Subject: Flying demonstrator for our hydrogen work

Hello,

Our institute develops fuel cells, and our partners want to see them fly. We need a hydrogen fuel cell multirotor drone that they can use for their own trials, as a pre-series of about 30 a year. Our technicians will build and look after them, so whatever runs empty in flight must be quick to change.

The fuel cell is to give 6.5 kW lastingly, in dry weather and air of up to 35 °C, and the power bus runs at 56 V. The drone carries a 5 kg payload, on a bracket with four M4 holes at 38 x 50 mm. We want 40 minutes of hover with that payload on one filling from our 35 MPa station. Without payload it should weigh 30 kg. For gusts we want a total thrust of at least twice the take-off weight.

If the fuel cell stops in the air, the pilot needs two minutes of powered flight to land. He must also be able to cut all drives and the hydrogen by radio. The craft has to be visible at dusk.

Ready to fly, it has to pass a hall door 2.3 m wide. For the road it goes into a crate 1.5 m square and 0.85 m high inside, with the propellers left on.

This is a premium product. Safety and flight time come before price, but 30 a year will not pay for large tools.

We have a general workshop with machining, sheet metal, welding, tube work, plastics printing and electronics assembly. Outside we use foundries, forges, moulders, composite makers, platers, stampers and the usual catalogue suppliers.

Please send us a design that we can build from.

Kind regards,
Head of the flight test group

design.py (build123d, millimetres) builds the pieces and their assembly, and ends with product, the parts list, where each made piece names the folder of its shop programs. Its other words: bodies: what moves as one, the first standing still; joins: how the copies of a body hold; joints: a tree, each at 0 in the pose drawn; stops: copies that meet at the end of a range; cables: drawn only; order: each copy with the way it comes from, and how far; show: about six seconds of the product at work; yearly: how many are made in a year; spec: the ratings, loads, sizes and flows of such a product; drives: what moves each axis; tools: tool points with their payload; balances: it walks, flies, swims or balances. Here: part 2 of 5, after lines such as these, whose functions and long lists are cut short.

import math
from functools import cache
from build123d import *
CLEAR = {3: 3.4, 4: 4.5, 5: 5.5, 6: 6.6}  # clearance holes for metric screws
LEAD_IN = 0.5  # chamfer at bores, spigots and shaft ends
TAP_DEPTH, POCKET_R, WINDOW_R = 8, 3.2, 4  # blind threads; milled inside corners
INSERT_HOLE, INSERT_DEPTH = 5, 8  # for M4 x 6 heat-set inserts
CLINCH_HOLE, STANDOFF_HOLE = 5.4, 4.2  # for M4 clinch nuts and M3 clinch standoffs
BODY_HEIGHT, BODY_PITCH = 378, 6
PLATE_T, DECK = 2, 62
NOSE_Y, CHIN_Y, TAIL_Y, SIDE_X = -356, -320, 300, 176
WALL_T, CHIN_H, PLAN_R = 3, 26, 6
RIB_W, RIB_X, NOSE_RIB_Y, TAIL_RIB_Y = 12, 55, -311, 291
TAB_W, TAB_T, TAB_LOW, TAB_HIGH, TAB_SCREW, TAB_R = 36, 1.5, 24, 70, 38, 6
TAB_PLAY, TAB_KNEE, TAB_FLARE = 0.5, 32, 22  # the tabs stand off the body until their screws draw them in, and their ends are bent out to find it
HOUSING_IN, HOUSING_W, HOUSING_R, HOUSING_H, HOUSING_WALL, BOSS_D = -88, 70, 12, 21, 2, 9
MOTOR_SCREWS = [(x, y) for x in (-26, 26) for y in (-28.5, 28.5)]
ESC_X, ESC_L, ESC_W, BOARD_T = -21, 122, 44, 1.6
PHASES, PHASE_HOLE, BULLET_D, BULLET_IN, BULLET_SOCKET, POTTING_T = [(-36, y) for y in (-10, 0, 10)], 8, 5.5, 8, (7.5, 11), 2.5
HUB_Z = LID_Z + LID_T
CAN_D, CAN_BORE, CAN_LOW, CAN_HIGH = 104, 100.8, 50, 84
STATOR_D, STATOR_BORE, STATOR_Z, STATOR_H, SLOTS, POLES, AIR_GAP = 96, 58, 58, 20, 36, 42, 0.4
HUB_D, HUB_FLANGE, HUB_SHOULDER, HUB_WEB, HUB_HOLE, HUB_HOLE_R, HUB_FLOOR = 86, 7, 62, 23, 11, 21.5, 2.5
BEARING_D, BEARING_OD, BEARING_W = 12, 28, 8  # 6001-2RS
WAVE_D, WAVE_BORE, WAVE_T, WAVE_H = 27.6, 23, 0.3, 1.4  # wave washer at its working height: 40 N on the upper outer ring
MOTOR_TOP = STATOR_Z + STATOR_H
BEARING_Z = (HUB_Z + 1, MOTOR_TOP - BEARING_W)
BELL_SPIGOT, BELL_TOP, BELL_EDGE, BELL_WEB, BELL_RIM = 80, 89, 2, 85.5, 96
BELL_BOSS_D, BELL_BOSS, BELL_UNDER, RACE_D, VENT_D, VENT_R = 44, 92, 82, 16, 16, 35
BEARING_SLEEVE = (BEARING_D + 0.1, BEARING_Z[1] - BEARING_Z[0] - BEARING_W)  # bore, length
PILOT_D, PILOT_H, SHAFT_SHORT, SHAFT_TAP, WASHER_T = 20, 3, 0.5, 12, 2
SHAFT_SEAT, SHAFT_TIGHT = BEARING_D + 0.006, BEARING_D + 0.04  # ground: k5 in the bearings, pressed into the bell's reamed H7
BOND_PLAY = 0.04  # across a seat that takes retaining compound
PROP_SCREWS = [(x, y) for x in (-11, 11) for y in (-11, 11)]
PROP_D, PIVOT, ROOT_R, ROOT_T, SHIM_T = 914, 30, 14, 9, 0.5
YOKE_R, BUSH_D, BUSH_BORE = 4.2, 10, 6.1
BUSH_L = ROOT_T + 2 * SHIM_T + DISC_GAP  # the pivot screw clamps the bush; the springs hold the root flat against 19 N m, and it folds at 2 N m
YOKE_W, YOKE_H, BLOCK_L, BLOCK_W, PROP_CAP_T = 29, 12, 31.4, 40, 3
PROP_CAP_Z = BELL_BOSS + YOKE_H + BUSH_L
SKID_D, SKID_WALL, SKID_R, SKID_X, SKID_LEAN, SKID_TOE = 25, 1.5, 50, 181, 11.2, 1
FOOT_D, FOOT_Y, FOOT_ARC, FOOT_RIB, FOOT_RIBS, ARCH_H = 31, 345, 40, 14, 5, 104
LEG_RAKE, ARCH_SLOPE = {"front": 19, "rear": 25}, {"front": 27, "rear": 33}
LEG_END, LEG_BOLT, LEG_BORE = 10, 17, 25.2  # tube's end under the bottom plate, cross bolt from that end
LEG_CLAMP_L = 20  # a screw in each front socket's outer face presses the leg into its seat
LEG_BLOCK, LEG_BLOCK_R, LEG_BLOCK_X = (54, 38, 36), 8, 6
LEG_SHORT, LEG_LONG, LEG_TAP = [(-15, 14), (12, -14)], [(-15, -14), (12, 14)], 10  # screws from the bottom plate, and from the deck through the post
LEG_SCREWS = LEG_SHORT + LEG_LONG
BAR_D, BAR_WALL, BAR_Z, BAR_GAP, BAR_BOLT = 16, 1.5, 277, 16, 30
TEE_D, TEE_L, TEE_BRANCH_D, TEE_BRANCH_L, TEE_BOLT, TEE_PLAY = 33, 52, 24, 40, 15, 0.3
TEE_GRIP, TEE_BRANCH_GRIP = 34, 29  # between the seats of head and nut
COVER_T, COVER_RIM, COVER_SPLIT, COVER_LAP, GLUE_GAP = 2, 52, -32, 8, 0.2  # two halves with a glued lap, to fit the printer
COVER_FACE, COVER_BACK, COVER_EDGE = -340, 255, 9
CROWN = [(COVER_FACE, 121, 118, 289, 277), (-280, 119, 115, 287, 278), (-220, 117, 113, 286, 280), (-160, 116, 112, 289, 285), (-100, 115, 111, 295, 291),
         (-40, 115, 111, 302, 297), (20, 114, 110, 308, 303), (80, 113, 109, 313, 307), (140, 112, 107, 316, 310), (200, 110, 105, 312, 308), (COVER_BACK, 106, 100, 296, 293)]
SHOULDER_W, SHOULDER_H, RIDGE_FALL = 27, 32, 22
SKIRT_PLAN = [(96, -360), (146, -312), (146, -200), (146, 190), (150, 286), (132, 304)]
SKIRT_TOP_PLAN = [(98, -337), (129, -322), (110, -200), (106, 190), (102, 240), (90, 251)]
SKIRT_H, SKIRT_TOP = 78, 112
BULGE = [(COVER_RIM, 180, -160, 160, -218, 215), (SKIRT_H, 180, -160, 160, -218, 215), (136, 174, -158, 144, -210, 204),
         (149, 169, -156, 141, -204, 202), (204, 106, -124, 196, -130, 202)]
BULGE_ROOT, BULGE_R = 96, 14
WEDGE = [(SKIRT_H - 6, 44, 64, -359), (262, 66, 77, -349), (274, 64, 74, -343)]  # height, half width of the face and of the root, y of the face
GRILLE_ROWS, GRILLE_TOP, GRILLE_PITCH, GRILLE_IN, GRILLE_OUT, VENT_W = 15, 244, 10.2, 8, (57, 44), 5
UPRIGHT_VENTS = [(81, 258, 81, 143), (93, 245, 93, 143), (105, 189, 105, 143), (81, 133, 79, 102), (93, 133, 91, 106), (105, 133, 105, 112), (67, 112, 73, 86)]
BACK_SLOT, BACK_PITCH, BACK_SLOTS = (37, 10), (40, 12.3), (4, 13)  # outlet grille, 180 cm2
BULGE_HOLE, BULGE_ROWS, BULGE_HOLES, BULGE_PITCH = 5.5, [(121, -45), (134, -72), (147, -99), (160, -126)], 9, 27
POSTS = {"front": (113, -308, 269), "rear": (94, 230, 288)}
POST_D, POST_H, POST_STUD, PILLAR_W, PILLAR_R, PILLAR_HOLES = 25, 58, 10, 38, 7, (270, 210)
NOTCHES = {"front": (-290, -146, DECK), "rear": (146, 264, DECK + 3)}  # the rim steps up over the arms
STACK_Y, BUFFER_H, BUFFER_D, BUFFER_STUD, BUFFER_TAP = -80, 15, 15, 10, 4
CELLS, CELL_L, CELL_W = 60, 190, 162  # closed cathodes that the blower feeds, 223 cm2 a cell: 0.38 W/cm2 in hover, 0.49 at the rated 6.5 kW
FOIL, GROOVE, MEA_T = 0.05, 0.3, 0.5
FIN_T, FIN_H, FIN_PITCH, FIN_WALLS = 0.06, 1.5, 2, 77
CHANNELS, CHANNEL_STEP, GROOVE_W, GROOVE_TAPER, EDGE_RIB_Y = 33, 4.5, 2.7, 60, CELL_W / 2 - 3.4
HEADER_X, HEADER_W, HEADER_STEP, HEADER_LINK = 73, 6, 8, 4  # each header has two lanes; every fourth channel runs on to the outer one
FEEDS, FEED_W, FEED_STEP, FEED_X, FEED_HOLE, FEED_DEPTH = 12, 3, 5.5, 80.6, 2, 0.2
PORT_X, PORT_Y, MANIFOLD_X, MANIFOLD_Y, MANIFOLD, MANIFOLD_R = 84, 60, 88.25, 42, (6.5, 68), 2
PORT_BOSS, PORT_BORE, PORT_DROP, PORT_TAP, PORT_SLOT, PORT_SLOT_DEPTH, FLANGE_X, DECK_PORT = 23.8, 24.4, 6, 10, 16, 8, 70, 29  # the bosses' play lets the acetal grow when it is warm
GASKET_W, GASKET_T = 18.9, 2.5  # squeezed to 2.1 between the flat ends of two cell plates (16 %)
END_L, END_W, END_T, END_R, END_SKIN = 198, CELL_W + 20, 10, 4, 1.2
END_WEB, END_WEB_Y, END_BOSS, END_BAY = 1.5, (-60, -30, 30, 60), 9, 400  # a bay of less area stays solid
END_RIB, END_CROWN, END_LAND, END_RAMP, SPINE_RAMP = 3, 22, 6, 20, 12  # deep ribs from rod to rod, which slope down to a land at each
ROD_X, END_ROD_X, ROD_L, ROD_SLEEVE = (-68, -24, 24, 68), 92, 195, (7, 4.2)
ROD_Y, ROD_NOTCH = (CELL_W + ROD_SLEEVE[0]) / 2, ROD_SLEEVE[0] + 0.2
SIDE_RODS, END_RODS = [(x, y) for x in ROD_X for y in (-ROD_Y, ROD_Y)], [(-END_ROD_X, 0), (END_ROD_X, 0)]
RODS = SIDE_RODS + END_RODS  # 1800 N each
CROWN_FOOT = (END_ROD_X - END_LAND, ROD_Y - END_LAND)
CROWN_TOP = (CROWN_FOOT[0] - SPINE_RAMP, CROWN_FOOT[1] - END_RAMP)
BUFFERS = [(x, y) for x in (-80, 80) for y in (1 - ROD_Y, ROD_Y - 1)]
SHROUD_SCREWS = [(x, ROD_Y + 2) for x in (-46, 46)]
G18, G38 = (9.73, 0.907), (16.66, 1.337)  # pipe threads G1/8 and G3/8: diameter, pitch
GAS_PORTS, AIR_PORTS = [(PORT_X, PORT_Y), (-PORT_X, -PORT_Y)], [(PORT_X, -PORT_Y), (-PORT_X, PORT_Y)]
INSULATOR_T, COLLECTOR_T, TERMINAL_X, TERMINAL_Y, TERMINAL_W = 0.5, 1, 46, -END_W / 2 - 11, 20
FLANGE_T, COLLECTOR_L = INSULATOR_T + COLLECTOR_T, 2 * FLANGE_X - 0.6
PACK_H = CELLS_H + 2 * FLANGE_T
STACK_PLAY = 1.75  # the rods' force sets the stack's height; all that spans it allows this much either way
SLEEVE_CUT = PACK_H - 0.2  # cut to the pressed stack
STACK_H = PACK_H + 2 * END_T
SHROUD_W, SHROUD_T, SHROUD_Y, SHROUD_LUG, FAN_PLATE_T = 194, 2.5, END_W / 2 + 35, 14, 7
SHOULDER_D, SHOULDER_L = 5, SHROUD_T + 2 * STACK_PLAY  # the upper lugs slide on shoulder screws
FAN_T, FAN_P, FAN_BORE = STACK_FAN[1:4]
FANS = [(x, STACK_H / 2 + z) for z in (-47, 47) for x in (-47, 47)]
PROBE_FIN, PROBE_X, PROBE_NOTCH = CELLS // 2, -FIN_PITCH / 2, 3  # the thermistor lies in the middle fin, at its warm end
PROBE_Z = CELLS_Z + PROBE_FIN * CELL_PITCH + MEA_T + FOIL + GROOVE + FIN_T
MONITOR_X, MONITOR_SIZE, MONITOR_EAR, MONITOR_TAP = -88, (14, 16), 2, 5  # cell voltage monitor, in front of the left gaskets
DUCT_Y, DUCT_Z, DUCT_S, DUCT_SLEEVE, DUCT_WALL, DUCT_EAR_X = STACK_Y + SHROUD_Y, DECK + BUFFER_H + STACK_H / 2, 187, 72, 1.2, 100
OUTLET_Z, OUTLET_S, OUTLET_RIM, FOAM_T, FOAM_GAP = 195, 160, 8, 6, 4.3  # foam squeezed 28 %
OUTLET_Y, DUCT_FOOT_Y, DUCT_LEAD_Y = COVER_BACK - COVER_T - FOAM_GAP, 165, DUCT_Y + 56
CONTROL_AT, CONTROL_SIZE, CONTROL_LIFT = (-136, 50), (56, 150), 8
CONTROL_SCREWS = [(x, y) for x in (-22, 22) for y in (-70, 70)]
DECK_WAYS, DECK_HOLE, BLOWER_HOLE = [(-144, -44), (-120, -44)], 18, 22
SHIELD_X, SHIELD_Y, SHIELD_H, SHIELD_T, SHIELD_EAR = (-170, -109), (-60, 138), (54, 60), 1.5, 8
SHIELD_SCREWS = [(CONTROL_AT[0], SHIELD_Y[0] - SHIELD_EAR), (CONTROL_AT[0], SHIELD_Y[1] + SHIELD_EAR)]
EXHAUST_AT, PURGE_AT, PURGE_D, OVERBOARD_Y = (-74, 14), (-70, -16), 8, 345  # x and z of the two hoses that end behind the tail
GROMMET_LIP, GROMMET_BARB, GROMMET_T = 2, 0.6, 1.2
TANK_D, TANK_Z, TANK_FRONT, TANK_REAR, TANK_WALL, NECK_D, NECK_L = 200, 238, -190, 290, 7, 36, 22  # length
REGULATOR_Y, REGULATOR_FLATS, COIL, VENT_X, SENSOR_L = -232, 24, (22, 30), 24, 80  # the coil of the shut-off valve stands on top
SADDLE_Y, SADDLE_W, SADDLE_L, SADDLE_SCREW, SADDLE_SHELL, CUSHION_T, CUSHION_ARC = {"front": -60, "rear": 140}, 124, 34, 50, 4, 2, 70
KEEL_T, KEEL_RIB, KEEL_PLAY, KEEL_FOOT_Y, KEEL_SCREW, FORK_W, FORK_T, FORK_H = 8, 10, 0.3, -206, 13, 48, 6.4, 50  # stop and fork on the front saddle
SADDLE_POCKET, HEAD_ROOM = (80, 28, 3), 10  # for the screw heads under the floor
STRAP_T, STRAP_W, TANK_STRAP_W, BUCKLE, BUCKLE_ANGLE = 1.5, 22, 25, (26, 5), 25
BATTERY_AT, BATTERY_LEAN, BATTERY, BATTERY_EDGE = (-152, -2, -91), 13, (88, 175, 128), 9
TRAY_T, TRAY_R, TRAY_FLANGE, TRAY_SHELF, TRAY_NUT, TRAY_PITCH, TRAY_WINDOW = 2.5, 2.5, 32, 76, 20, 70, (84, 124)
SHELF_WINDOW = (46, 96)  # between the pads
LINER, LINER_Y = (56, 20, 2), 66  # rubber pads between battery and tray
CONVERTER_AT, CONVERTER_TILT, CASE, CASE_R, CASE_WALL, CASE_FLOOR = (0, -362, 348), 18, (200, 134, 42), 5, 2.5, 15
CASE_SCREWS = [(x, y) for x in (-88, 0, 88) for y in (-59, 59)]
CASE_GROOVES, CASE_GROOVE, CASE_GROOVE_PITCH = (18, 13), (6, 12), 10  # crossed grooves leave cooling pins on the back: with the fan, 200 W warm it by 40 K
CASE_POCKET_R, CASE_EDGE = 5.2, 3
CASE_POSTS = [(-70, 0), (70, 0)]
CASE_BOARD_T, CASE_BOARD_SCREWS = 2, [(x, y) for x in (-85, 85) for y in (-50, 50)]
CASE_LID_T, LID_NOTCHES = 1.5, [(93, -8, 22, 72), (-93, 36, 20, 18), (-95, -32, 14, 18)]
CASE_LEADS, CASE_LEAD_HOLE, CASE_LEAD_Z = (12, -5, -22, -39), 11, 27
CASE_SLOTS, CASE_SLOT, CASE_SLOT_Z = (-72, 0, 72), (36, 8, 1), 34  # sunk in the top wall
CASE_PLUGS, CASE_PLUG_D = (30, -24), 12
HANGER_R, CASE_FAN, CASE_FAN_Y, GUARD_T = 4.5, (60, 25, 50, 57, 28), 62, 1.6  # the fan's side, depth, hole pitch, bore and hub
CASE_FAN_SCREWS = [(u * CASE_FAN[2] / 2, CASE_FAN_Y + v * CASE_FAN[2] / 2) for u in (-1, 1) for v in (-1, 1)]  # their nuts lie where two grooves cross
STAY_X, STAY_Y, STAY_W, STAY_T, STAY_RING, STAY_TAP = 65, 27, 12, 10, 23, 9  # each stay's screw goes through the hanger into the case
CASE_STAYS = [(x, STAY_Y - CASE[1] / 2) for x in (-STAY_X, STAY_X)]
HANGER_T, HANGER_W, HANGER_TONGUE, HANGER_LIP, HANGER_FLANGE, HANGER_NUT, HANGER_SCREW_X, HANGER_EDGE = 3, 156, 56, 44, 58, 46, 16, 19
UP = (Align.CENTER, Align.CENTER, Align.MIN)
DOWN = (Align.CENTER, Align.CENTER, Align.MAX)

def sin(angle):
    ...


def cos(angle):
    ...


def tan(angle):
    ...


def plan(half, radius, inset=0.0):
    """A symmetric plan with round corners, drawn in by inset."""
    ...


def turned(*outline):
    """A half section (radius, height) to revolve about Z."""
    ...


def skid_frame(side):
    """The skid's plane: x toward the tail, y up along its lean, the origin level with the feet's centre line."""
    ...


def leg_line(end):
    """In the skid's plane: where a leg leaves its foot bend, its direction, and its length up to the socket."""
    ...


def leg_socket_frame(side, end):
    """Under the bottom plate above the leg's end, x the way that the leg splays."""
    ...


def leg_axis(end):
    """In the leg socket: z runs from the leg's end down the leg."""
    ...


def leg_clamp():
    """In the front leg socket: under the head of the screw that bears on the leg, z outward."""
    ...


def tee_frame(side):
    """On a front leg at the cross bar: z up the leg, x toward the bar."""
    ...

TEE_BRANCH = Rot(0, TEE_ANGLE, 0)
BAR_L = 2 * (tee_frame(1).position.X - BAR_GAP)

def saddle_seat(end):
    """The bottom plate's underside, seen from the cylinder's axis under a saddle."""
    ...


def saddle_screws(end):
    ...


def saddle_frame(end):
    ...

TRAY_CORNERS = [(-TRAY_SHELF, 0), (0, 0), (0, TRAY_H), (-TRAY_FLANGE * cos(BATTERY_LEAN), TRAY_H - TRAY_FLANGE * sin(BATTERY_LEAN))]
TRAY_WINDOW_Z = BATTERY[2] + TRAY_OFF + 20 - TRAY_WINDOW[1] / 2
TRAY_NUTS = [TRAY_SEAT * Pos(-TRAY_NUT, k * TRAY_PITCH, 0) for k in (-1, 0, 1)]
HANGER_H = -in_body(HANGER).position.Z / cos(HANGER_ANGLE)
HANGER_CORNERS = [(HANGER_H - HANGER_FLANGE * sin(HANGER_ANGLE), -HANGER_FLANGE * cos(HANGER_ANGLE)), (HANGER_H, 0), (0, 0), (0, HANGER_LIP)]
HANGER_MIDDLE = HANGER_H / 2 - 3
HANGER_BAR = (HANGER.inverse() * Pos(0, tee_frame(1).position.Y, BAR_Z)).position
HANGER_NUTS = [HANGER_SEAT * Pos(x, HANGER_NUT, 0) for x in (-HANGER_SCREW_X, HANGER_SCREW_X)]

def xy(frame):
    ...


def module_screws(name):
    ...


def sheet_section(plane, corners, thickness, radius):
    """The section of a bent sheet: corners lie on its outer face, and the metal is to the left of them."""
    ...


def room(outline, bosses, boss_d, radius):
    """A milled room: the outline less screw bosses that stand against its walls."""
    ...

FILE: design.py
# ---------------------------------------------------------------- motor, its main parts at their heights in the pod, and propeller hub
def hub_outside():
    seat = (STATOR_BORE - BOND_PLAY) / 2  # the stator is bonded on
    return [(HUB_D / 2 - LEAD_IN, HUB_Z), (HUB_D / 2, HUB_Z + LEAD_IN), (HUB_D / 2, HUB_Z + HUB_FLANGE), (HUB_SHOULDER / 2, HUB_Z + HUB_FLANGE), (HUB_SHOULDER / 2, STATOR_Z),
            (seat, STATOR_Z), (seat, MOTOR_TOP - LEAD_IN), (seat - LEAD_IN, MOTOR_TOP)]


def hub_inside():
    """Both seats H7. The lower outer ring is bonded and takes the thrust; the upper one slides, on a wave washer."""
    seat, low, high = BEARING_OD / 2 + 0.01, BEARING_Z[0] + BEARING_W, BEARING_Z[1] - WAVE_H
    return [(seat + LEAD_IN, MOTOR_TOP), (seat, MOTOR_TOP - LEAD_IN), (seat, high), (HUB_WEB / 2, high), (HUB_WEB / 2, low), (seat, low), (seat, HUB_Z + LEAD_IN), (seat + LEAD_IN, HUB_Z)]


def make_stator_hub():
    with BuildPart() as hub:
        revolve(turned(*hub_outside(), *hub_inside()), Axis.Z)
        with BuildSketch(Plane.XY.offset(HUB_Z + HUB_FLOOR)), PolarLocations(HUB_HOLE_R, 8):
            Circle(HUB_HOLE / 2)
        extrude(amount=MOTOR_TOP, mode=Mode.SUBTRACT)
        with BuildSketch():
            with Locations(*MOTOR_SCREWS):
                Circle(4 / 2)  # M4
            with Locations(*PHASES):
                Circle(PHASE_HOLE / 2)
        extrude(amount=MOTOR_TOP, mode=Mode.SUBTRACT)
    return hub.part


def make_rotor_ring():
    with BuildPart() as ring:
        revolve(turned((CAN_BORE / 2, CAN_LOW), (CAN_D / 2, CAN_LOW), (CAN_D / 2, CAN_HIGH), (CAN_BORE / 2 + LEAD_IN, CAN_HIGH), (CAN_BORE / 2, CAN_HIGH - LEAD_IN)), Axis.Z)
    return ring.part


def bell_section():
    """From the nose on the upper bearing outward, over the rim and back along the top."""
    spigot, bore = (CAN_BORE - BOND_PLAY) / 2, BEARING_D / 2  # bonded into the ring
    return [(bore, MOTOR_TOP), (RACE_D / 2, MOTOR_TOP), (RACE_D / 2, BELL_UNDER), (BELL_BOSS_D / 2, BELL_UNDER), (BELL_BOSS_D / 2, BELL_WEB), (BELL_RIM / 2, BELL_WEB), (BELL_RIM / 2, BELL_SPIGOT),
            (spigot - LEAD_IN, BELL_SPIGOT), (spigot, BELL_SPIGOT + LEAD_IN), (spigot, CAN_HIGH), (CAN_D / 2, CAN_HIGH), (CAN_D / 2, BELL_TOP - BELL_EDGE), (CAN_D / 2 - BELL_EDGE, BELL_TOP),
            (BELL_BOSS_D / 2, BELL_TOP), (BELL_BOSS_D / 2, BELL_BOSS), (bore + LEAD_IN, BELL_BOSS), (bore, BELL_BOSS - LEAD_IN)]


def make_rotor_bell():
    with BuildPart() as bell:
        revolve(turned(*bell_section()), Axis.Z)
        with BuildSketch():
            with PolarLocations(VENT_R, 6):
                Circle(VENT_D / 2)
            with Locations(*PROP_SCREWS):
                Circle(4 / 2)  # M4
        extrude(amount=BELL_BOSS, mode=Mode.SUBTRACT)
    return bell.part


def shaft_outside():
    """Bearing seats k5, a tight seat in the bell, and a head that centres the propeller."""
    seat, tight, top, end = SHAFT_SEAT / 2, SHAFT_TIGHT / 2, BELL_BOSS + PILOT_H, BEARING_Z[0] + SHAFT_SHORT
    return [(seat - LEAD_IN, end), (seat, end + LEAD_IN), (seat, MOTOR_TOP), (tight, MOTOR_TOP), (tight, BELL_BOSS), (PILOT_D / 2 - 0.02, BELL_BOSS), (PILOT_D / 2 - 0.02, top - LEAD_IN), (PILOT_D / 2 - LEAD_IN, top)]


def make_motor_shaft():
    outside = shaft_outside()
    with BuildPart() as shaft:
        revolve(turned((0, outside[0][1]), *outside, (0, outside[-1][1])), Axis.Z)
        with Locations((0, 0, outside[0][1])):
            Cylinder(5 / 2, SHAFT_TAP, align=UP, mode=Mode.SUBTRACT)  # M5
    return shaft.part


def collar(outside, bore, length):
    with BuildPart() as ring:
        Cylinder(outside / 2, length, align=UP)
        Cylinder(bore / 2, length, align=UP, mode=Mode.SUBTRACT)
    return ring.part


def make_bearing_sleeve():
    return collar(RACE_D, *BEARING_SLEEVE)


def make_thrust_washer():
    return collar(RACE_D, CLEAR[5], WASHER_T)


def make_pivot_bush():
    return collar(BUSH_D, BUSH_BORE, BUSH_L)


def yoke_plan():
    with BuildSketch() as sketch:
        SlotCenterToCenter(2 * PIVOT, YOKE_W)
        RectangleRounded(BLOCK_L, BLOCK_W, 1)
        fillet([v for v in sketch.vertices() if abs(abs(v.X) - BLOCK_L / 2) < 0.01 and abs(abs(v.Y) - YOKE_W / 2) < 0.01], YOKE_R)
    return sketch.sketch


def make_propeller_hub():
    with BuildPart() as hub:
        extrude(yoke_plan(), YOKE_H)
        with BuildSketch():
            RectangleRounded(BLOCK_L, BLOCK_W, 1)
        extrude(amount=PROP_CAP_Z - BELL_BOSS)
        revolve(turned((0, 0), (PILOT_D / 2 + LEAD_IN, 0), (PILOT_D / 2, LEAD_IN), (PILOT_D / 2, PROP_CAP_Z), (0, PROP_CAP_Z)), Axis.Z, mode=Mode.SUBTRACT)
        with BuildSketch():
            with Locations(*PROP_SCREWS):
                Circle(CLEAR[4] / 2)
            with Locations((-PIVOT, 0), (PIVOT, 0)):
                Circle(6 / 2)  # M6
        extrude(amount=PROP_CAP_Z, mode=Mode.SUBTRACT)
    return hub.part


def make_propeller_cap():
    with BuildPart() as cap:
        with BuildSketch():
            add(yoke_plan())
            with Locations(*PROP_SCREWS):
                Circle(CLEAR[4] / 2, mode=Mode.SUBTRACT)
            with Locations((-PIVOT, 0), (PIVOT, 0)):
                Circle(6.2 / 2, mode=Mode.SUBTRACT)
        extrude(amount=PROP_CAP_T)
    return cap.part


# ---------------------------------------------------------------- landing gear
def skid_corners():
    """The corner points of a skid's centre line in its plane, from the front leg's end to the rear leg's."""
    halves = []
    for s, end in ((-1, "front"), (1, "rear")):
        start, along, length = leg_line(end)
        foot = start - along * (SKID_R * tan((90 + LEG_RAKE[end] + ARCH_SLOPE[end]) / 2))
        halves.append([start + along * length, foot, Vector(foot.X - s * (ARCH_H - foot.Y) / tan(ARCH_SLOPE[end]), ARCH_H)])
    return halves[0] + halves[1][::-1]


def skid_holes(side):
    """The cross holes of a skid, each along the z of its location."""
    bolts = [leg_socket_frame(side, end) * leg_axis(end) * Pos(0, 0, LEG_BOLT) for end in LEG_RAKE] + [tee_frame(side) * Pos(0, 0, TEE_BOLT)]
    return [(skid_frame(side).inverse() * at * Rot(90, 0, 0), d) for at, d in zip(bolts, (CLEAR[5], CLEAR[5], CLEAR[4]))]


def skid(side):
    with BuildPart() as tube:
        with BuildLine() as path:
            FilletPolyline(*skid_corners(), radius=SKID_R)
        with BuildSketch(Plane(path.wire() @ 0, z_dir=path.wire() % 0)):
            Circle(SKID_D / 2)
            Circle(SKID_D / 2 - SKID_WALL, mode=Mode.SUBTRACT)
        sweep(path=path.wire())
        for at, d in skid_holes(side):
            with Locations(at):
                Cylinder(d / 2, 2 * SKID_D, mode=Mode.SUBTRACT)
    return tube.part


def make_left_skid():
    return skid(-1)


def make_right_skid():
    return skid(1)


def leg_socket(end):
    with BuildPart() as socket:
        with BuildSketch(), Locations((LEG_BLOCK_X, 0)):
            RectangleRounded(*LEG_BLOCK[:2], LEG_BLOCK_R)
        extrude(amount=-LEG_BLOCK[2])
        with Locations(leg_axis(end)):
            Cylinder(LEG_BORE / 2, 2 * LEG_BLOCK[2], align=UP, mode=Mode.SUBTRACT)
        with Locations(leg_axis(end) * Pos(0, 0, LEG_BOLT) * Rot(90, 0, 0)):
            Cylinder(5.1 / 2, LEG_BLOCK[1], mode=Mode.SUBTRACT)
        with Locations(*LEG_SCREWS):
            Cylinder(4 / 2, LEG_TAP, align=DOWN, mode=Mode.SUBTRACT)  # M4
        if end == "front":
            with Locations(leg_clamp()):
                Cylinder(4 / 2, LEG_CLAMP_L + 2, align=DOWN, mode=Mode.SUBTRACT)  # M4
    return socket.part


def make_front_leg_socket():
    return leg_socket("front")


def make_rear_leg_socket():
    return leg_socket("rear")


def make_cross_bar():
    with BuildPart() as bar:
        with BuildSketch(Plane.YZ):
            Circle(BAR_D / 2)
            Circle(BAR_D / 2 - BAR_WALL, mode=Mode.SUBTRACT)
        extrude(amount=BAR_L / 2, both=True)
        with Locations(*[Pos(x, 0, 0) * Rot(90, 0, 0) for x in (BAR_BOLT - BAR_GAP - BAR_L / 2, BAR_L / 2 + BAR_GAP - BAR_BOLT)]):
            Cylinder(CLEAR[4] / 2, 2 * BAR_D, mode=Mode.SUBTRACT)
    return bar.part

def make_leg_tee():
    bolts = [(Pos(0, 0, TEE_BOLT), TEE_GRIP), (TEE_BRANCH * Pos(0, 0, BAR_BOLT), TEE_BRANCH_GRIP)]
    with BuildPart() as tee:
        Cylinder(TEE_D / 2, TEE_L)
        chamfer(tee.edges().filter_by(GeomType.CIRCLE), 1)
        with Locations(TEE_BRANCH):
            Cylinder(TEE_BRANCH_D / 2, TEE_BRANCH_L, align=UP)
        for at, across in bolts:  # flat seats for head and nut
            with Locations(at * Rot(90, 0, 0)):
                Cylinder(BOSS_D / 2 + 0.5, across)
                Cylinder(CLEAR[4] / 2, across, mode=Mode.SUBTRACT)
        Cylinder((SKID_D + TEE_PLAY) / 2, TEE_L, mode=Mode.SUBTRACT)
        with Locations(TEE_BRANCH * Pos(0, 0, BAR_GAP)):
            Cylinder((BAR_D + TEE_PLAY) / 2, TEE_BRANCH_L, align=UP, mode=Mode.SUBTRACT)
    return tee.part


# ---------------------------------------------------------------- cover
def crown_section(y, base, half, ridge, valley, inset):
    """The crown across the body: leaning sides, round shoulders and a ridge along each edge."""
    base, half, ridge, valley, low = base - inset, half - inset, ridge - inset, valley - inset, COVER_RIM - inset
    crest, knee = half + inset - SHOULDER_W, ridge + inset - SHOULDER_H
    foot = crest - RIDGE_FALL
    with BuildSketch(Plane.XZ.offset(-y)) as section:
        with BuildLine():
            for s in (-1, 1):
                Line((s * base, low), (s * half, knee))
                Bezier((s * half, knee), (s * half, knee + 0.55 * (ridge - knee)), (s * (crest + 0.55 * (half - crest)), ridge), (s * crest, ridge))
                Bezier((s * crest, ridge), (s * (crest + foot) / 2, ridge), (s * (crest + foot) / 2, valley), (s * foot, valley))
            Line((-foot, valley), (foot, valley))
            Line((-base, low), (base, low))
        make_face()
    return section.sketch


def cover_body(inset):
    """The cover as a solid; drawn in by a wall's thickness, it is the room inside."""
    low, ends = COVER_RIM - inset, {COVER_FACE: inset, COVER_BACK: -inset}
    with BuildPart() as body:
        loft([crown_section(y + ends.get(y, 0), *sizes, inset) for y, *sizes in CROWN])
        faces = body.faces().sort_by(Axis.Y)
        fillet([e for face in (faces[0], faces[-1]) for e in face.edges() if e.center().Z > low + 1], COVER_EDGE - inset)
        loft([Pos(0, 0, z) * plan(half, PLAN_R + 4 - inset, inset) for z, half in ((low, SKIRT_PLAN), (SKIRT_H - inset / 2, SKIRT_PLAN), (SKIRT_TOP - inset, SKIRT_TOP_PLAN))], ruled=True)
        loft([Pos(0, 0, z - inset * (0.6 if z > SKIRT_H else 1)) * plan([(BULGE_ROOT, y0), (x, front), (x, rear), (BULGE_ROOT, y1)], min(BULGE_R, (x - BULGE_ROOT) / 2) - inset, inset)
              for z, x, front, rear, y0, y1 in BULGE], ruled=True)
        loft([Pos(0, 0, z - inset) * plan([(face, y), (root, COVER_FACE + 3), (root, COVER_FACE + 20)], 4 - inset, inset) for z, face, root, y in WEDGE], ruled=True)
        for x, y, seat in POSTS.values():
            with BuildSketch(Plane.XY.offset(SKIRT_H)), Locations((x, y), (-x, y)):
                RectangleRounded(PILLAR_W - 2 * inset, PILLAR_W - 2 * inset, PILLAR_R - inset)
            extrude(amount=seat - inset - SKIRT_H)
            with Locations((x, y, seat - inset), (-x, y, seat - inset)):  # a scoop in the shoulder for each post
                Cylinder(POST_D / 2 + 1 + inset, POST_H, align=UP, mode=Mode.SUBTRACT)
    return body.part


@cache
def cover_shell():
    return cover_body(0) - cover_body(COVER_T)


def cover_cuts(end):
    """Grilles, vents, post holes and the step in the rim of one half."""
    (x, y, seat), (y0, y1, top), s = POSTS[end], NOTCHES[end], -1 if end == "front" else 1
    with BuildSketch(Plane.XZ.offset(-(COVER_FACE + 14 if s < 0 else COVER_BACK - 2 * COVER_T))) as grille:
        for side in (-1, 1):
            if s < 0:
                for k in range(GRILLE_ROWS):
                    out = GRILLE_OUT[0] + (GRILLE_OUT[1] - GRILLE_OUT[0]) * k / (GRILLE_ROWS - 1)
                    with Locations((side * (GRILLE_IN + out) / 2, GRILLE_TOP - k * GRILLE_PITCH)):
                        SlotOverall(out - GRILLE_IN, VENT_W)
                for x0, z0, x1, z1 in UPRIGHT_VENTS:
                    SlotCenterPoint((side * (x0 + x1) / 2, (z0 + z1) / 2), (side * x0, z0 - VENT_W / 2), VENT_W - 1)
            else:
                with Locations((side * BACK_PITCH[0] * BACK_SLOTS[0] / 4, OUTLET_Z)), GridLocations(*BACK_PITCH, BACK_SLOTS[0] // 2, BACK_SLOTS[1]):
                    SlotOverall(*BACK_SLOT)
    holes = [(side * row, first + k * BULGE_PITCH) for side in (-1, 1) for row, first in BULGE_ROWS for k in range(BULGE_HOLES)]
    with BuildPart() as cuts:
        extrude(grille.sketch, 40 if s < 0 else 4 * COVER_T, dir=(0, s, 0))
        with BuildSketch(Plane.XY.offset(BULGE[3][0] - 4)), Locations(*[at for at in holes if s * (at[1] - COVER_SPLIT) > 0]):
            Circle(BULGE_HOLE / 2)
        extrude(amount=BULGE[4][0] - BULGE[3][0])
        with Locations((0, (y0 + y1) / 2, top)):
            Box(3 * SIDE_X, y1 - y0, DECK, align=DOWN)
        with Locations((x, y, seat), (-x, y, seat)):
            Cylinder(POST_STUD / 2 + 0.2, 3 * COVER_T)
        if s > 0:  # small vents in the rear pillars
            with Locations(*[Pos(side * (x + PILLAR_W / 2), y + 6, z) * Rot(0, 90, 0) for side in (-1, 1) for z in PILLAR_HOLES]):
                Cylinder(VENT_W / 2, 4 * COVER_T)
    return cuts.part


def cover_half(end):
    with BuildPart() as half:
        with Locations((0, COVER_SPLIT, 0)):
            Box(3 * SIDE_X, -COVER_FACE * 2, BODY_HEIGHT, align=(Align.CENTER, Align.MAX if end == "front" else Align.MIN, Align.MIN))
        add(cover_shell(), mode=Mode.INTERSECT)
        add(cover_cuts(end), mode=Mode.SUBTRACT)
    return half.part


def cover_lap():
    """A strip under the seam, on which the rear half is glued."""
    (y0, *a), (y1, *b) = next(pair for pair in zip(CROWN, CROWN[1:]) if pair[1][0] > COVER_SPLIT)
    section = lambda y, inset: crown_section(y, *[p + (q - p) * (y - y0) / (y1 - y0) for p, q in zip(a, b)], inset)
    with BuildPart() as lap:
        loft([section(y, COVER_T / 2) for y in (COVER_SPLIT - COVER_LAP, COVER_SPLIT - 1)])
        loft([section(y, COVER_T + GLUE_GAP) for y in (COVER_SPLIT - 2, COVER_SPLIT + COVER_LAP)])
        loft([section(y, 2 * COVER_T) for y in (COVER_SPLIT - COVER_LAP - 1, COVER_SPLIT + COVER_LAP + 1)], mode=Mode.SUBTRACT)
        split(bisect_by=Plane.XY.offset(BULGE[4][0] + 4))
    return lap.part


def make_front_cover():
    with BuildPart() as cover:
        add([cover_half("front"), cover_lap()])
    return cover.part


def make_rear_cover():
    return cover_half("rear")


def make_cover_tab():
    low, knee = TAB_LOW - TAB_SCREW, TAB_KNEE - TAB_SCREW
    tip = (knee - (knee - low) * cos(TAB_FLARE), (knee - low) * sin(TAB_FLARE))
    with BuildPart() as tab:
        extrude(sheet_section(Plane.YZ, [tip, (knee, 0), (TAB_HIGH - TAB_SCREW, 0)], TAB_T, TAB_T), TAB_W / 2, both=True)
        corners = [e for e in tab.edges() if abs(e.length - TAB_T) < 0.01 and e.geom_type == GeomType.LINE and e.center().Y < knee - TAB_R / 2]
        fillet(corners, TAB_R)
        Cylinder(CLEAR[4] / 2, TAB_T, align=UP, mode=Mode.SUBTRACT)
    return tab.part


# ---------------------------------------------------------------- fuel cell stack
def rod_notches(rods):
    """Open to the edge, so that the rods' sleeves go in from the side."""
    with BuildSketch() as sketch:
        for x, y in rods:
            angle = math.copysign(90, y) if y else 90 - math.copysign(90, x)
            with Locations(Pos(x, y) * Rot(0, 0, angle) * Pos(ROD_NOTCH / 2, 0)):
                SlotOverall(2 * ROD_NOTCH, ROD_NOTCH)
    return sketch.sketch


def stack_ways():
    """What passes every layer: four manifolds, and a notch at each end for a tie rod."""
    with BuildSketch() as sketch:
        with GridLocations(2 * MANIFOLD_X, 2 * MANIFOLD_Y, 2, 2):
            RectangleRounded(*MANIFOLD, MANIFOLD_R)
        add(rod_notches(END_RODS))
    return sketch.sketch


def feeds(x, ports):
    """A row of places along the manifold of each of these ports."""
    return [(math.copysign(x, px), math.copysign(MANIFOLD_Y, py) + (k - (FEEDS - 1) / 2) * FEED_STEP) for px, py in ports for k in range(FEEDS)]


@cache
def flow_field():
    """The gas way that is pressed into a cell plate: 33 channels between two headers, whose roofs a row of lands props. Two blind ribs press the edge seals."""
    span, inner = (CHANNELS - 1) * CHANNEL_STEP + GROOVE_W, HEADER_X - HEADER_STEP
    ways = [(0, (k - (CHANNELS - 1) / 2) * CHANNEL_STEP, 2 * (inner if k % HEADER_LINK else HEADER_X), GROOVE_W) for k in range(CHANNELS)]
    ways += [(s * x, 0, HEADER_W, span) for s in (-1, 1) for x in (inner, HEADER_X)] + [(0, s * EDGE_RIB_Y, 2 * HEADER_X + HEADER_W, GROOVE_W) for s in (-1, 1)]
    with BuildPart() as field:
        for x, y, length, width in ways:
            with BuildSketch(), Locations((x, y)):
                Rectangle(length, width)
            extrude(amount=GROOVE, taper=GROOVE_TAPER)
    return field.part


def make_cell_plate():
    """Flat side on the membrane. Turned over, the same plate feeds from the other two manifolds: anode and cathode are one piece.
    Its ends are flat on both faces: the gas comes through the gasket behind it, and by small holes to the membrane's side, inside the seal."""
    with BuildPart() as plate:
        Box(CELL_L, CELL_W, FOIL, align=UP)
        with Locations((0, 0, FOIL)):
            add(flow_field())
        add(flow_field(), mode=Mode.SUBTRACT)
        with BuildSketch():
            add(stack_ways())
            with Locations(*feeds(FEED_X, GAS_PORTS)):
                Circle(FEED_HOLE / 2)
        extrude(amount=FOIL, mode=Mode.SUBTRACT)
    return plate.part


def make_cooling_fin():
    with BuildPart() as fin:
        with BuildSketch(Plane.XZ):
            with Locations(*[(k * FIN_PITCH, FIN_H / 2) for k in range(FIN_WALLS)]):
                Rectangle(FIN_T, FIN_H)
            with Locations(*[((k + 0.5) * FIN_PITCH, FIN_T / 2 if k % 2 else FIN_H - FIN_T / 2) for k in range(FIN_WALLS - 1)]):
                Rectangle(FIN_PITCH, FIN_T)
        extrude(amount=-CELL_W)
    return fin.part


def make_manifold_gasket():
    """Carries both gases past the cooling air, and keeps the fin in its place. Its slots lead to the feed holes; the fingers between them back the membrane's seal."""
    with BuildPart() as gasket:
        with BuildSketch():
            with Locations(((CELL_L - GASKET_W) / 2, 0)):
                Rectangle(GASKET_W, CELL_W)
            add(stack_ways(), mode=Mode.SUBTRACT)
            with Locations(*feeds((FEED_X + MANIFOLD_X) / 2, (GAS_PORTS[0], AIR_PORTS[0]))):
                SlotCenterToCenter(MANIFOLD_X - FEED_X, FEED_W, mode=Mode.SUBTRACT)
        extrude(amount=GASKET_T)
    return gasket.part


def make_stack_insulator():
    with BuildPart() as sheet:
        with BuildSketch():
            Rectangle(COLLECTOR_L, END_W)
            add(rod_notches(SIDE_RODS), mode=Mode.SUBTRACT)
        extrude(amount=INSULATOR_T)
    return sheet.part


def flange_plan():
    with BuildSketch() as sketch:
        with Locations(((FLANGE_X + END_L / 2) / 2, 0)):
            RectangleRounded(END_L / 2 - FLANGE_X, CELL_W, 1)
        add(rod_notches(END_RODS), mode=Mode.SUBTRACT)
    return sketch.sketch


def port_slots():
    with BuildSketch() as sketch, Locations((MANIFOLD_X, -PORT_Y), (MANIFOLD_X, PORT_Y)):
        SlotOverall(PORT_SLOT, MANIFOLD[0], rotation=90)
    return sketch.sketch


def make_port_block():
    """Lies beside the lower collector and takes one gas and one air port through the end plate, so that neither metal is wetted. z = 0 lies on the plate."""
    low = -END_T - PORT_DROP
    with BuildPart() as block:
        extrude(flange_plan(), FLANGE_T)
        with Locations(GAS_PORTS[0], AIR_PORTS[0]):
            Cylinder(PORT_BOSS / 2, -low, align=DOWN)
        chamfer(block.edges().group_by(Axis.Z)[0], LEAD_IN)
        for at, (d, pitch) in ((GAS_PORTS[0], G18), (AIR_PORTS[0], G38)):
            with Locations((*at, low)):
                Cylinder(d / 2, PORT_TAP, align=UP, mode=Mode.SUBTRACT)  # G1/8, G3/8
                Cylinder((d - pitch) / 2, PORT_TAP + 1.5 * pitch, align=UP, mode=Mode.SUBTRACT)
        extrude(Pos(0, 0, FLANGE_T) * port_slots(), PORT_SLOT_DEPTH, dir=(0, 0, -1), mode=Mode.SUBTRACT)
    return block.part


def make_manifold_cap():
    """Lies beside the upper collector and closes two manifolds."""
    with BuildPart() as cap:
        extrude(flange_plan(), FLANGE_T)
    return cap.part


def make_current_collector():
    with BuildPart() as sheet:
        with BuildSketch():
            Rectangle(COLLECTOR_L, CELL_W)
            with Locations((TERMINAL_X, TERMINAL_Y / 2)):
                SlotCenterToCenter(-TERMINAL_Y, TERMINAL_W, rotation=90)
            with Locations((TERMINAL_X, TERMINAL_Y)):
                Circle(CLEAR[5] / 2, mode=Mode.SUBTRACT)
        extrude(amount=COLLECTOR_T)
    return sheet.part


def end_ribs():
    """A cross rib between each pair of side rods, and a spine between the end rods."""
    with BuildSketch() as ribs:
        with Locations(*[(x, 0) for x in ROD_X]):
            Rectangle(END_RIB, END_W)
        Rectangle(END_L, END_RIB)
        fillet([v for v in ribs.vertices() if abs(v.X) < END_ROD_X and abs(v.Y) < ROD_Y], POCKET_R)
    return ribs.sketch


def end_pockets(upper):
    """The bays between rim, ribs and webs, less a boss at each hole."""
    monitor = (MONITOR_X, (END_W / 2 - MONITOR_TAP) * (-1 if upper else 1))
    bosses = [(RODS + [monitor] + (SHROUD_SCREWS if upper else turned_over(SHROUD_SCREWS)), END_BOSS)]
    bosses += [] if upper else [(BUFFERS, BUFFER_D), (GAS_PORTS + AIR_PORTS, PORT_BORE + 3 * END_WEB)]
    with BuildSketch() as bays:
        Rectangle(END_L - 2 * END_WEB, END_W - 2 * END_WEB)
        with Locations(*[(x, 0) for x in ROD_X]):
            Rectangle(END_RIB, END_W, mode=Mode.SUBTRACT)
        Rectangle(END_L, END_RIB, mode=Mode.SUBTRACT)
        with Locations(*[(0, y) for y in END_WEB_Y]):
            Rectangle(END_L, END_WEB, mode=Mode.SUBTRACT)
        for places, d in bosses:
            with Locations(*places):
                Circle(d / 2, mode=Mode.SUBTRACT)
    with BuildSketch() as pockets:
        for bay in bays.faces().filter_by(lambda face: face.area > END_BAY):
            with BuildSketch(mode=Mode.PRIVATE) as pocket:
                add(bay)
                offset(amount=-POCKET_R)
                offset(amount=POCKET_R)
            add(pocket.sketch)
    return pockets.sketch


def monitor_screw(side):
    """On the front edge of an end plate, z outward; the lower plate is turned over, so that its front is at +y."""
    return Pos(MONITOR_X, side * END_W / 2, END_T / 2) * Rot(-90 * side, 0, 0)


def end_plate(upper, holes):
    """The face at z = 0 bears on the cells, the ribs look up."""
    with BuildPart() as crown:
        for z, (x, y) in ((END_T, CROWN_FOOT), (END_CROWN, CROWN_TOP)):
            with BuildSketch(Plane.XY.offset(z)):
                Rectangle(2 * x, 2 * y)
        loft(ruled=True)
        extrude(end_ribs(), END_CROWN, mode=Mode.INTERSECT)
    with BuildPart() as plate:
        with BuildSketch():
            RectangleRounded(END_L, END_W, END_R)
        extrude(amount=END_T)
        chamfer(plate.edges().group_by(Axis.Z)[-1], LEAD_IN)
        add(crown.part)
        for places, d in holes:
            with Locations(*places):
                Cylinder(d / 2, END_T, align=UP, mode=Mode.SUBTRACT)
        extrude(Pos(0, 0, END_T) * end_pockets(upper), END_T - END_SKIN, dir=(0, 0, -1), mode=Mode.SUBTRACT)
        with Locations(monitor_screw(-1 if upper else 1)):
            Cylinder(3 / 2, MONITOR_TAP, align=DOWN, mode=Mode.SUBTRACT)  # M3
    return plate.part


def turned_over(places):
    return [(x, -y) for x, y in places]


def make_upper_end_plate():
    return end_plate(True, [(RODS + SHROUD_SCREWS, 4)])  # M4


def make_lower_end_plate():
    return end_plate(False, [(RODS, CLEAR[4]), (BUFFERS + turned_over(SHROUD_SCREWS), 4), (GAS_PORTS + AIR_PORTS, PORT_BORE)])  # M4


def make_rod_sleeve():
    return collar(*ROD_SLEEVE, SLEEVE_CUT)


def fan_screws():
    return [(x + s * FAN_P / 2, z + s * FAN_P / 2) for x, z in FANS for s in (-1, 1)]


def make_fan_shroud():
    """In the stack's frame: a plenum behind the fins, from which four fans draw."""
    start = CELL_W / 2 + 0.5
    with BuildPart() as shroud:
        with BuildSketch(Plane.XZ.offset(-END_W / 2)), Locations((0, STACK_H / 2)):
            RectangleRounded(SHROUD_W, STACK_H + 2 * SHROUD_T, WINDOW_R)
        extrude(amount=END_W / 2 - SHROUD_Y)
        with Locations((0, END_W / 2, STACK_H / 2)):
            Box(SHROUD_W - 2 * SHROUD_T, 2 * (SHROUD_Y - FAN_PLATE_T) - END_W, STACK_H - 2 * SHROUD_T, mode=Mode.SUBTRACT)
        with Locations(*[(s * (SHROUD_W - SHROUD_T) / 2, (start + END_W / 2) / 2, END_T + 0.5) for s in (-1, 1)]):  # side seals between the end plates
            Box(SHROUD_T, END_W / 2 - start, PACK_H - STACK_PLAY - 1, align=UP)
        for z, d in ((-SHROUD_T, CLEAR[4]), (STACK_H + STACK_PLAY, SHOULDER_D + 0.3)):
            with BuildSketch(Plane.XY.offset(z)), Locations(*SHROUD_SCREWS):
                with Locations((0, SHROUD_LUG / 4)):
                    RectangleRounded(SHROUD_LUG, 1.5 * SHROUD_LUG, 2)
                Circle(d / 2, mode=Mode.SUBTRACT)
            extrude(amount=SHROUD_T)
        with BuildSketch(Plane.XZ.offset(-SHROUD_Y)):
            with Locations(*FANS):
                Circle(FAN_BORE / 2)
            with Locations(*fan_screws()):
                Circle(INSERT_HOLE / 2)
        extrude(amount=FAN_PLATE_T, mode=Mode.SUBTRACT)
        with Locations(*[Pos(x, SHROUD_Y, STACK_H / 2) * Rot(-90, 0, 0) for x in (-DUCT_EAR_X, DUCT_EAR_X)]):  # bosses for the duct
            Box(BOSS_D + 1, SHROUD_LUG, INSERT_DEPTH + 2, align=DOWN)
            Cylinder(INSERT_HOLE / 2, INSERT_DEPTH, align=DOWN, mode=Mode.SUBTRACT)
        with Locations((-SHROUD_W / 2, END_W / 2, PROBE_Z + 0.5)):  # notch for the thermistor's lead
            Box(2 * SHROUD_T, END_W - CELL_W + PROBE_NOTCH, PROBE_NOTCH, mode=Mode.SUBTRACT)
    return shroud.part


def duct_section(y, z, side):
    with BuildSketch(Plane.XZ.offset(-y)) as section, Locations((0, z)):
        RectangleRounded(side, side, WINDOW_R)
    return section.sketch


def duct_ways():
    """Where the leads of the lower and upper fans leave the duct, z outward."""
    return [Pos(-DUCT_S / 2 - PLATE_T, DUCT_LEAD_Y, DECK + BUFFER_H + z) * Rot(0, -90, 0) for _, z in FANS[::2]]


def make_exhaust_duct():
    """A sleeve over the four fans that narrows to the rear grille; its foot stands on a fifth buffer."""
    levels = [(DUCT_Y, DUCT_Z, DUCT_S), (DUCT_Y + DUCT_SLEEVE, DUCT_Z, DUCT_S), (OUTLET_Y - WALL_T, OUTLET_Z, OUTLET_S)]
    with BuildPart() as duct:
        loft([duct_section(y, z, side + 2 * DUCT_WALL) for y, z, side in levels], ruled=True)
        with Locations((0, DUCT_FOOT_Y, DECK + BUFFER_H)):
            Cylinder(BUFFER_D / 2, DUCT_S / 2, align=UP)
            Cylinder(INSERT_HOLE / 2, BUFFER_STUD + 2, align=UP, mode=Mode.SUBTRACT)
        with BuildSketch(Plane.XZ.offset(-DUCT_Y)), Locations((0, DUCT_Z)):
            SlotCenterToCenter(2 * DUCT_EAR_X, BOSS_D + 1)
            with Locations((-DUCT_EAR_X, 0), (DUCT_EAR_X, 0)):
                Circle(CLEAR[4] / 2, mode=Mode.SUBTRACT)
        extrude(amount=-SHROUD_T)
        loft([duct_section(*level) for level in levels], ruled=True, mode=Mode.SUBTRACT)
        with Locations(Pos(0, OUTLET_Y, OUTLET_Z) * Rot(90, 0, 0)):
            add(outlet_rim(WALL_T))
        with Locations(*duct_ways()):
            Cylinder(DECK_HOLE / 2 + 2 * GROMMET_LIP, PLATE_T, align=DOWN)
            Cylinder(DECK_HOLE / 2, PLATE_T, align=DOWN, mode=Mode.SUBTRACT)
    return duct.part


def outlet_rim(thickness):
    with BuildPart() as rim:
        with BuildSketch():
            RectangleRounded(OUTLET_S + 2 * OUTLET_RIM, OUTLET_S + 2 * OUTLET_RIM, WINDOW_R + OUTLET_RIM)
            RectangleRounded(OUTLET_S, OUTLET_S, WINDOW_R, mode=Mode.SUBTRACT)
        extrude(amount=thickness)
    return rim.part


def make_duct_gasket():
    return outlet_rim(FOAM_T)


def make_fuel_cell_controller():
    with BuildPart() as board:
        with BuildSketch():
            Rectangle(*CONTROL_SIZE)
            with Locations(*CONTROL_SCREWS):
                Circle(3.2 / 2, mode=Mode.SUBTRACT)
        extrude(amount=BOARD_T)
    return board.part


def make_controller_hood():
    """A roof that sheds water outward, on three walls; it is open toward the duct, where the leads come in."""
    (x0, x1), (y0, y1), (h0, h1) = SHIELD_X, SHIELD_Y, SHIELD_H
    with BuildPart() as hood:
        with BuildSketch(Plane.XZ.offset(-y0)):
            Polygon((x0, 0), (x1, 0), (x1, h1), (x0, h0), align=None)
            fillet(vertices().sort_by_distance((x0, h0))[0], WINDOW_R)
        extrude(amount=y0 - y1)
        offset(amount=-SHIELD_T, openings=[hood.faces().sort_by(Axis.Z)[0], hood.faces().sort_by(Axis.X)[-1]])
        with BuildSketch(), Locations(*SHIELD_SCREWS):
            RectangleRounded(2 * SHIELD_EAR, 2 * SHIELD_EAR + SHIELD_T, 1)
            Circle(CLEAR[4] / 2, mode=Mode.SUBTRACT)
        extrude(amount=SHROUD_T)
    return hood.part


# ---------------------------------------------------------------- what hangs below
def saddle(end):
    """On the cylinder's axis: a curved seat with a tunnel for the strap, a sloping top against the bottom plate, and an eye for the purge hose."""
    seat, top = TANK_D / 2 + CUSHION_T, saddle_seat(end)
    with BuildPart() as part:
        with BuildSketch(Plane.XZ):
            with Locations((0, TANK_D / 2 * cos(CUSHION_ARC / 2))):
                Rectangle(SADDLE_W, TANK_D / 2, align=(Align.CENTER, Align.MIN))
            Circle(seat, mode=Mode.SUBTRACT)
            room_h = top.position.Z - seat - 2 * SADDLE_SHELL - 11
            if room_h > 2 * WINDOW_R + 1:
                with Locations(*[(s * SADDLE_W / 6, seat + SADDLE_SHELL + 7 + room_h / 2) for s in (-1, 1)]):
                    RectangleRounded(SADDLE_W / 3 - 5, room_h, WINDOW_R, mode=Mode.SUBTRACT)
        extrude(amount=SADDLE_L / 2, both=True)
        with BuildSketch(Plane(top) * Rot(90, 0, 0)), Locations(PURGE_AT):
            with Locations((PURGE_D / 2, 0)):
                SlotCenterToCenter(PURGE_D, PURGE_D + 2 * WALL_T)
            Circle(PURGE_D / 2 + 0.3, mode=Mode.SUBTRACT)
        extrude(amount=KEEL_T / 2, both=True)
        if end == "front":
            add(keel())
        split(bisect_by=Plane(top), keep=Keep.BOTTOM)
        with BuildSketch(Plane.XZ):
            Circle(seat + SADDLE_SHELL + STRAP_T + 2)
            Circle(seat + SADDLE_SHELL, mode=Mode.SUBTRACT)
        extrude(amount=TANK_STRAP_W / 2 + 0.5, both=True, mode=Mode.SUBTRACT)
        with BuildSketch(Plane(top)):
            RectangleRounded(*SADDLE_POCKET[:2], WINDOW_R)
            with Locations(*[(x, y - xy(saddle_frame(end) * top)[1]) for x, y in module_screws("switch")]):
                Circle(HEAD_ROOM / 2)
        extrude(amount=-SADDLE_POCKET[2], mode=Mode.SUBTRACT)
        with Locations(*[top * Pos(at) for at in saddle_screws(end)]):
            Cylinder(INSERT_HOLE / 2, INSERT_DEPTH, align=DOWN, mode=Mode.SUBTRACT)
    return part.part


def keel():
    """In the front saddle's frame: the cylinder's dome stops against it, and its fork stands on the regulator's flats, between neck and body. So the cylinder neither slides nor turns."""
    r, top = TANK_D / 2 + KEEL_PLAY, saddle_seat("front")
    dome, neck, root = TANK_FRONT + TANK_D / 2 - SADDLE_Y["front"], TANK_FRONT - NECK_L - KEEL_PLAY - SADDLE_Y["front"], -SADDLE_L / 2
    nose, low = neck - FORK_T, NECK_D / 2 + 1
    height = lambda y: top.position.Z - y * tan(BODY_PITCH)
    with BuildPart() as part:
        with BuildSketch(Plane.YZ) as side:
            Polygon((root, r), (root, height(root)), (nose, height(nose)), (nose, low), (dome, low), (dome, r), align=None)
            with Locations((dome, 0)):
                Circle(r, mode=Mode.SUBTRACT)
            with BuildSketch(mode=Mode.PRIVATE) as windows:
                add(side.sketch_local)
                offset(amount=-KEEL_RIB)
                with Locations((dome, 0)):  # a strut from the dome to the foot
                    Rectangle(2 * TANK_D, KEEL_RIB, rotation=-50, mode=Mode.SUBTRACT)
                offset(amount=-WINDOW_R)
                offset(amount=WINDOW_R)
            add(windows.sketch, mode=Mode.SUBTRACT)
        extrude(amount=KEEL_T / 2, both=True)
        with BuildSketch(Plane.XZ.offset(-neck)):
            Polygon((-FORK_W / 2, -REGULATOR_FLATS / 2), (FORK_W / 2, -REGULATOR_FLATS / 2), (FORK_W / 2, low), (KEEL_T / 2, low + FORK_H), (-KEEL_T / 2, low + FORK_H), (-FORK_W / 2, low), align=None)
            RectangleRounded(REGULATOR_FLATS + 2 * KEEL_PLAY, NECK_D - 4, 2, mode=Mode.SUBTRACT)
            chamfer(vertices().group_by(Axis.Y)[0], 2)
        extrude(amount=FORK_T)
        with Locations(top * Pos(0, KEEL_FOOT_Y - SADDLE_Y["front"])):
            Box(2 * KEEL_SCREW + RIB_W, RIB_W, RIB_W, align=DOWN)
    return part.part


def make_front_saddle():
    return saddle("front")


def make_rear_saddle():
    return saddle("rear")


def make_saddle_cushion():
    with BuildPart() as cushion:
        with BuildSketch(Plane.XY.rotated((0, -90 + CUSHION_ARC / 2, 0))), Locations(((TANK_D + CUSHION_T) / 2, 0)):
            Rectangle(CUSHION_T, SADDLE_L)
        revolve(axis=Axis((0, 0, 0), (0, -1, 0)), revolution_arc=CUSHION_ARC)
    return cushion.part


def make_battery_pad():
    with BuildPart() as pad:
        with BuildSketch():
            RectangleRounded(*LINER[:2], WINDOW_R)
        extrude(amount=LINER[2])
    return pad.part

def make_battery_tray():
    with BuildPart() as tray:
        extrude(sheet_section(Plane.XZ, TRAY_CORNERS, TRAY_T, TRAY_R), BATTERY[1] / 2, both=True)
        with BuildSketch(Plane.YZ), Locations((0, TRAY_WINDOW_Z)):  # the strap passes over the battery here
            RectangleRounded(*TRAY_WINDOW, PLAN_R)
        extrude(amount=-TRAY_T, mode=Mode.SUBTRACT)
        with BuildSketch(), Locations((-TRAY_SHELF / 2, 0)):
            RectangleRounded(*SHELF_WINDOW, PLAN_R)
        extrude(amount=TRAY_T, mode=Mode.SUBTRACT)
        with Locations(*TRAY_NUTS):
            Cylinder(CLINCH_HOLE / 2, 2 * TRAY_T, mode=Mode.SUBTRACT)
    return tray.part


def make_converter_hanger():
    """A back plate for the straps and the fan, with a lip under the case and a tongue under the bottom plate."""
    with BuildPart() as hanger:
        extrude(sheet_section(Plane.YZ, HANGER_CORNERS, HANGER_T, HANGER_R), HANGER_TONGUE / 2, both=True)
        with BuildSketch(), Locations((0, HANGER_MIDDLE)):
            RectangleRounded(HANGER_W, HANGER_H - 2 * HANGER_EDGE, PLAN_R)
        extrude(amount=-HANGER_T)
        with BuildSketch():
            with Locations((0, CASE_FAN_Y)):
                Circle(CASE_FAN[3] / 2)
            with Locations(*CASE_FAN_SCREWS):
                Circle(CLINCH_HOLE / 2)
        extrude(amount=-HANGER_T, mode=Mode.SUBTRACT)
        with Locations((-STAY_X, STAY_Y), (STAY_X, STAY_Y)):
            Cylinder(CLEAR[4] / 2, HANGER_T, align=DOWN, mode=Mode.SUBTRACT)
        with Locations(*HANGER_NUTS):
            Cylinder(CLINCH_HOLE / 2, 2 * HANGER_T, mode=Mode.SUBTRACT)
    return hanger.part


def make_hanger_stay():
    """In the hanger's frame: a ring on the cross bar, and an arm that backs the hanger's lower end."""
    y, z, back = HANGER_BAR.Y, HANGER_BAR.Z, -HANGER_T - STAY_T
    with BuildPart() as stay:
        with BuildSketch(Plane.YZ):
            Polygon((y - STAY_T / 2, z), (y - STAY_T / 2, back), (STAY_Y + BOSS_D, back), (STAY_Y + BOSS_D, -HANGER_T), (y + STAY_T / 2, -HANGER_T), (y + STAY_T / 2, z), align=None)
            fillet(vertices().filter_by(lambda v: v.X < 0 and v.Y < 0), WINDOW_R)
            with Locations((y, z)):
                Circle(STAY_RING / 2)
                Circle((BAR_D + TEE_PLAY) / 2, mode=Mode.SUBTRACT)
        extrude(amount=STAY_W / 2, both=True)
        with Locations((0, STAY_Y, -HANGER_T)):
            Cylinder(CLEAR[4] / 2, STAY_T, align=DOWN, mode=Mode.SUBTRACT)
    return stay.part


def case_room():
    with BuildSketch() as inside:
        RectangleRounded(CASE[0] - 2 * CASE_WALL, CASE[1] - 2 * CASE_WALL, CASE_POCKET_R + 0.5)
    return room(inside.sketch, CASE_SCREWS, BOSS_D, CASE_POCKET_R)


def case_grooves():
    """Both sets of grooves, less the pads that stay for screws."""
    pad = 2 * CASE_GROOVE_PITCH - CASE_GROOVE[0]
    with BuildSketch() as sketch:
        with GridLocations(CASE_GROOVE_PITCH, 0, CASE_GROOVES[0], 1):
            Rectangle(CASE_GROOVE[0], CASE[1])
        with GridLocations(0, CASE_GROOVE_PITCH, 1, CASE_GROOVES[1]):
            Rectangle(CASE[0], CASE_GROOVE[0])
        with Locations(*CASE_STAYS, *CASE_BOARD_SCREWS, *[(x + math.copysign(pad, x), y) for x, y in CASE_BOARD_SCREWS]):
            Rectangle(pad, pad, mode=Mode.SUBTRACT)
    return sketch.sketch


def make_converter_case():
    with BuildPart() as case:
        with BuildSketch():
            RectangleRounded(*CASE[:2], CASE_R)
        extrude(amount=CASE[2])
        chamfer(case.edges().group_by(Axis.Z)[0], CASE_EDGE)
        extrude(Pos(0, 0, CASE_FLOOR) * case_room(), CASE[2], dir=(0, 0, 1), mode=Mode.SUBTRACT)
        with Locations(*CASE_POSTS):
            Cylinder(BOSS_D / 2, CASE[2], align=UP)
        extrude(case_grooves(), CASE_GROOVE[1], mode=Mode.SUBTRACT)
        with BuildSketch(Plane.XZ.offset(-CASE[1] / 2)), Locations(*[(x, CASE_SLOT_Z) for x in CASE_SLOTS]):
            SlotOverall(*CASE_SLOT[:2])
        extrude(amount=CASE_SLOT[2], mode=Mode.SUBTRACT)
        with Locations(*CASE_STAYS):
            Cylinder(4 / 2, STAY_TAP, align=UP, mode=Mode.SUBTRACT)  # M4
        with Locations(*[(x, y, CASE[2]) for x, y in CASE_SCREWS + CASE_POSTS]):
            Cylinder(3 / 2, TAP_DEPTH, align=DOWN, mode=Mode.SUBTRACT)  # M3
        with Locations(*[(x, y, CASE_FLOOR) for x, y in CASE_BOARD_SCREWS]):
            Cylinder(3 / 2, TAP_DEPTH, align=DOWN, mode=Mode.SUBTRACT)  # M3
        for s, places, d in ((1, CASE_LEADS, CASE_LEAD_HOLE), (-1, CASE_PLUGS, CASE_PLUG_D)):
            with Locations(*[Pos(s * CASE[0] / 2, y, CASE_LEAD_Z) * Rot(0, 90, 0) for y in places]):
                Cylinder(d / 2, 4 * CASE_WALL, mode=Mode.SUBTRACT)
    return case.part


def make_converter_lid():
    with BuildPart() as lid:
        with BuildSketch():
            RectangleRounded(*CASE[:2], CASE_R)
            for x, y, width, height in LID_NOTCHES:  # openings over the terminals
                with Locations((x, y)):
                    RectangleRounded(width, height, 2, mode=Mode.SUBTRACT)
            with Locations(*CASE_SCREWS, *CASE_POSTS):
                Circle(CLEAR[3] / 2, mode=Mode.SUBTRACT)
        extrude(amount=CASE_LID_T)
    return lid.part


# ---------------------------------------------------------------- bought: fasteners and bearings
CAP_HEAD, BUTTON_HEAD = {3: 5.5, 4: 7, 5: 8.5}, {3: 5.7, 4: 7.6, 5: 9.5, 6: 10.5}
NUTS = {4: (7, 3.2, 5), 5: (8, 4.7, 6.2)}  # across flats, height of the hexagon, height in all
WASHERS = {4: (9, 4.3, 0.8), 5: (10, 5.3, 1), 10: (20, 10.5, 2)}  # outside, bore, thickness


def make_cap_screw(d, length):
    with BuildPart() as screw:
        Cylinder(CAP_HEAD[d] / 2, d, align=UP)
        Cylinder(d / 2, length, align=DOWN)
        with BuildSketch(Plane.XY.offset(d)):
            RegularPolygon(0.4 * d, 6, major_radius=False)
        extrude(amount=-0.55 * d, mode=Mode.SUBTRACT)
    return screw.part


def make_button_screw(d, length):
    r, high = BUTTON_HEAD[d] / 2, 0.55 * d
    with BuildPart() as screw:
        revolve(turned((0, -length), (d / 2, -length), (d / 2, 0), (r, 0), (r, 0.2 * high), (0.8 * r, 0.65 * high), (0.5 * r, high), (0, high)), Axis.Z)
        with BuildSketch(Plane.XY.offset(high)):
            RegularPolygon(0.31 * d, 6, major_radius=False)
        extrude(amount=-0.6 * high, mode=Mode.SUBTRACT)
    return screw.part


def make_shoulder_screw():
    with BuildPart() as screw:
        revolve(turned((0, -8), (2, -8), (2, 0), (SHOULDER_D / 2, 0), (SHOULDER_D / 2, SHOULDER_L), (4.5, SHOULDER_L), (4.5, SHOULDER_L + 4), (0, SHOULDER_L + 4)), Axis.Z)
        with BuildSketch(Plane.XY.offset(SHOULDER_L + 4)):
            RegularPolygon(1.25, 6, major_radius=False)
        extrude(amount=-2, mode=Mode.SUBTRACT)
    return screw.part


def make_washer(d):
    return collar(*WASHERS[d])
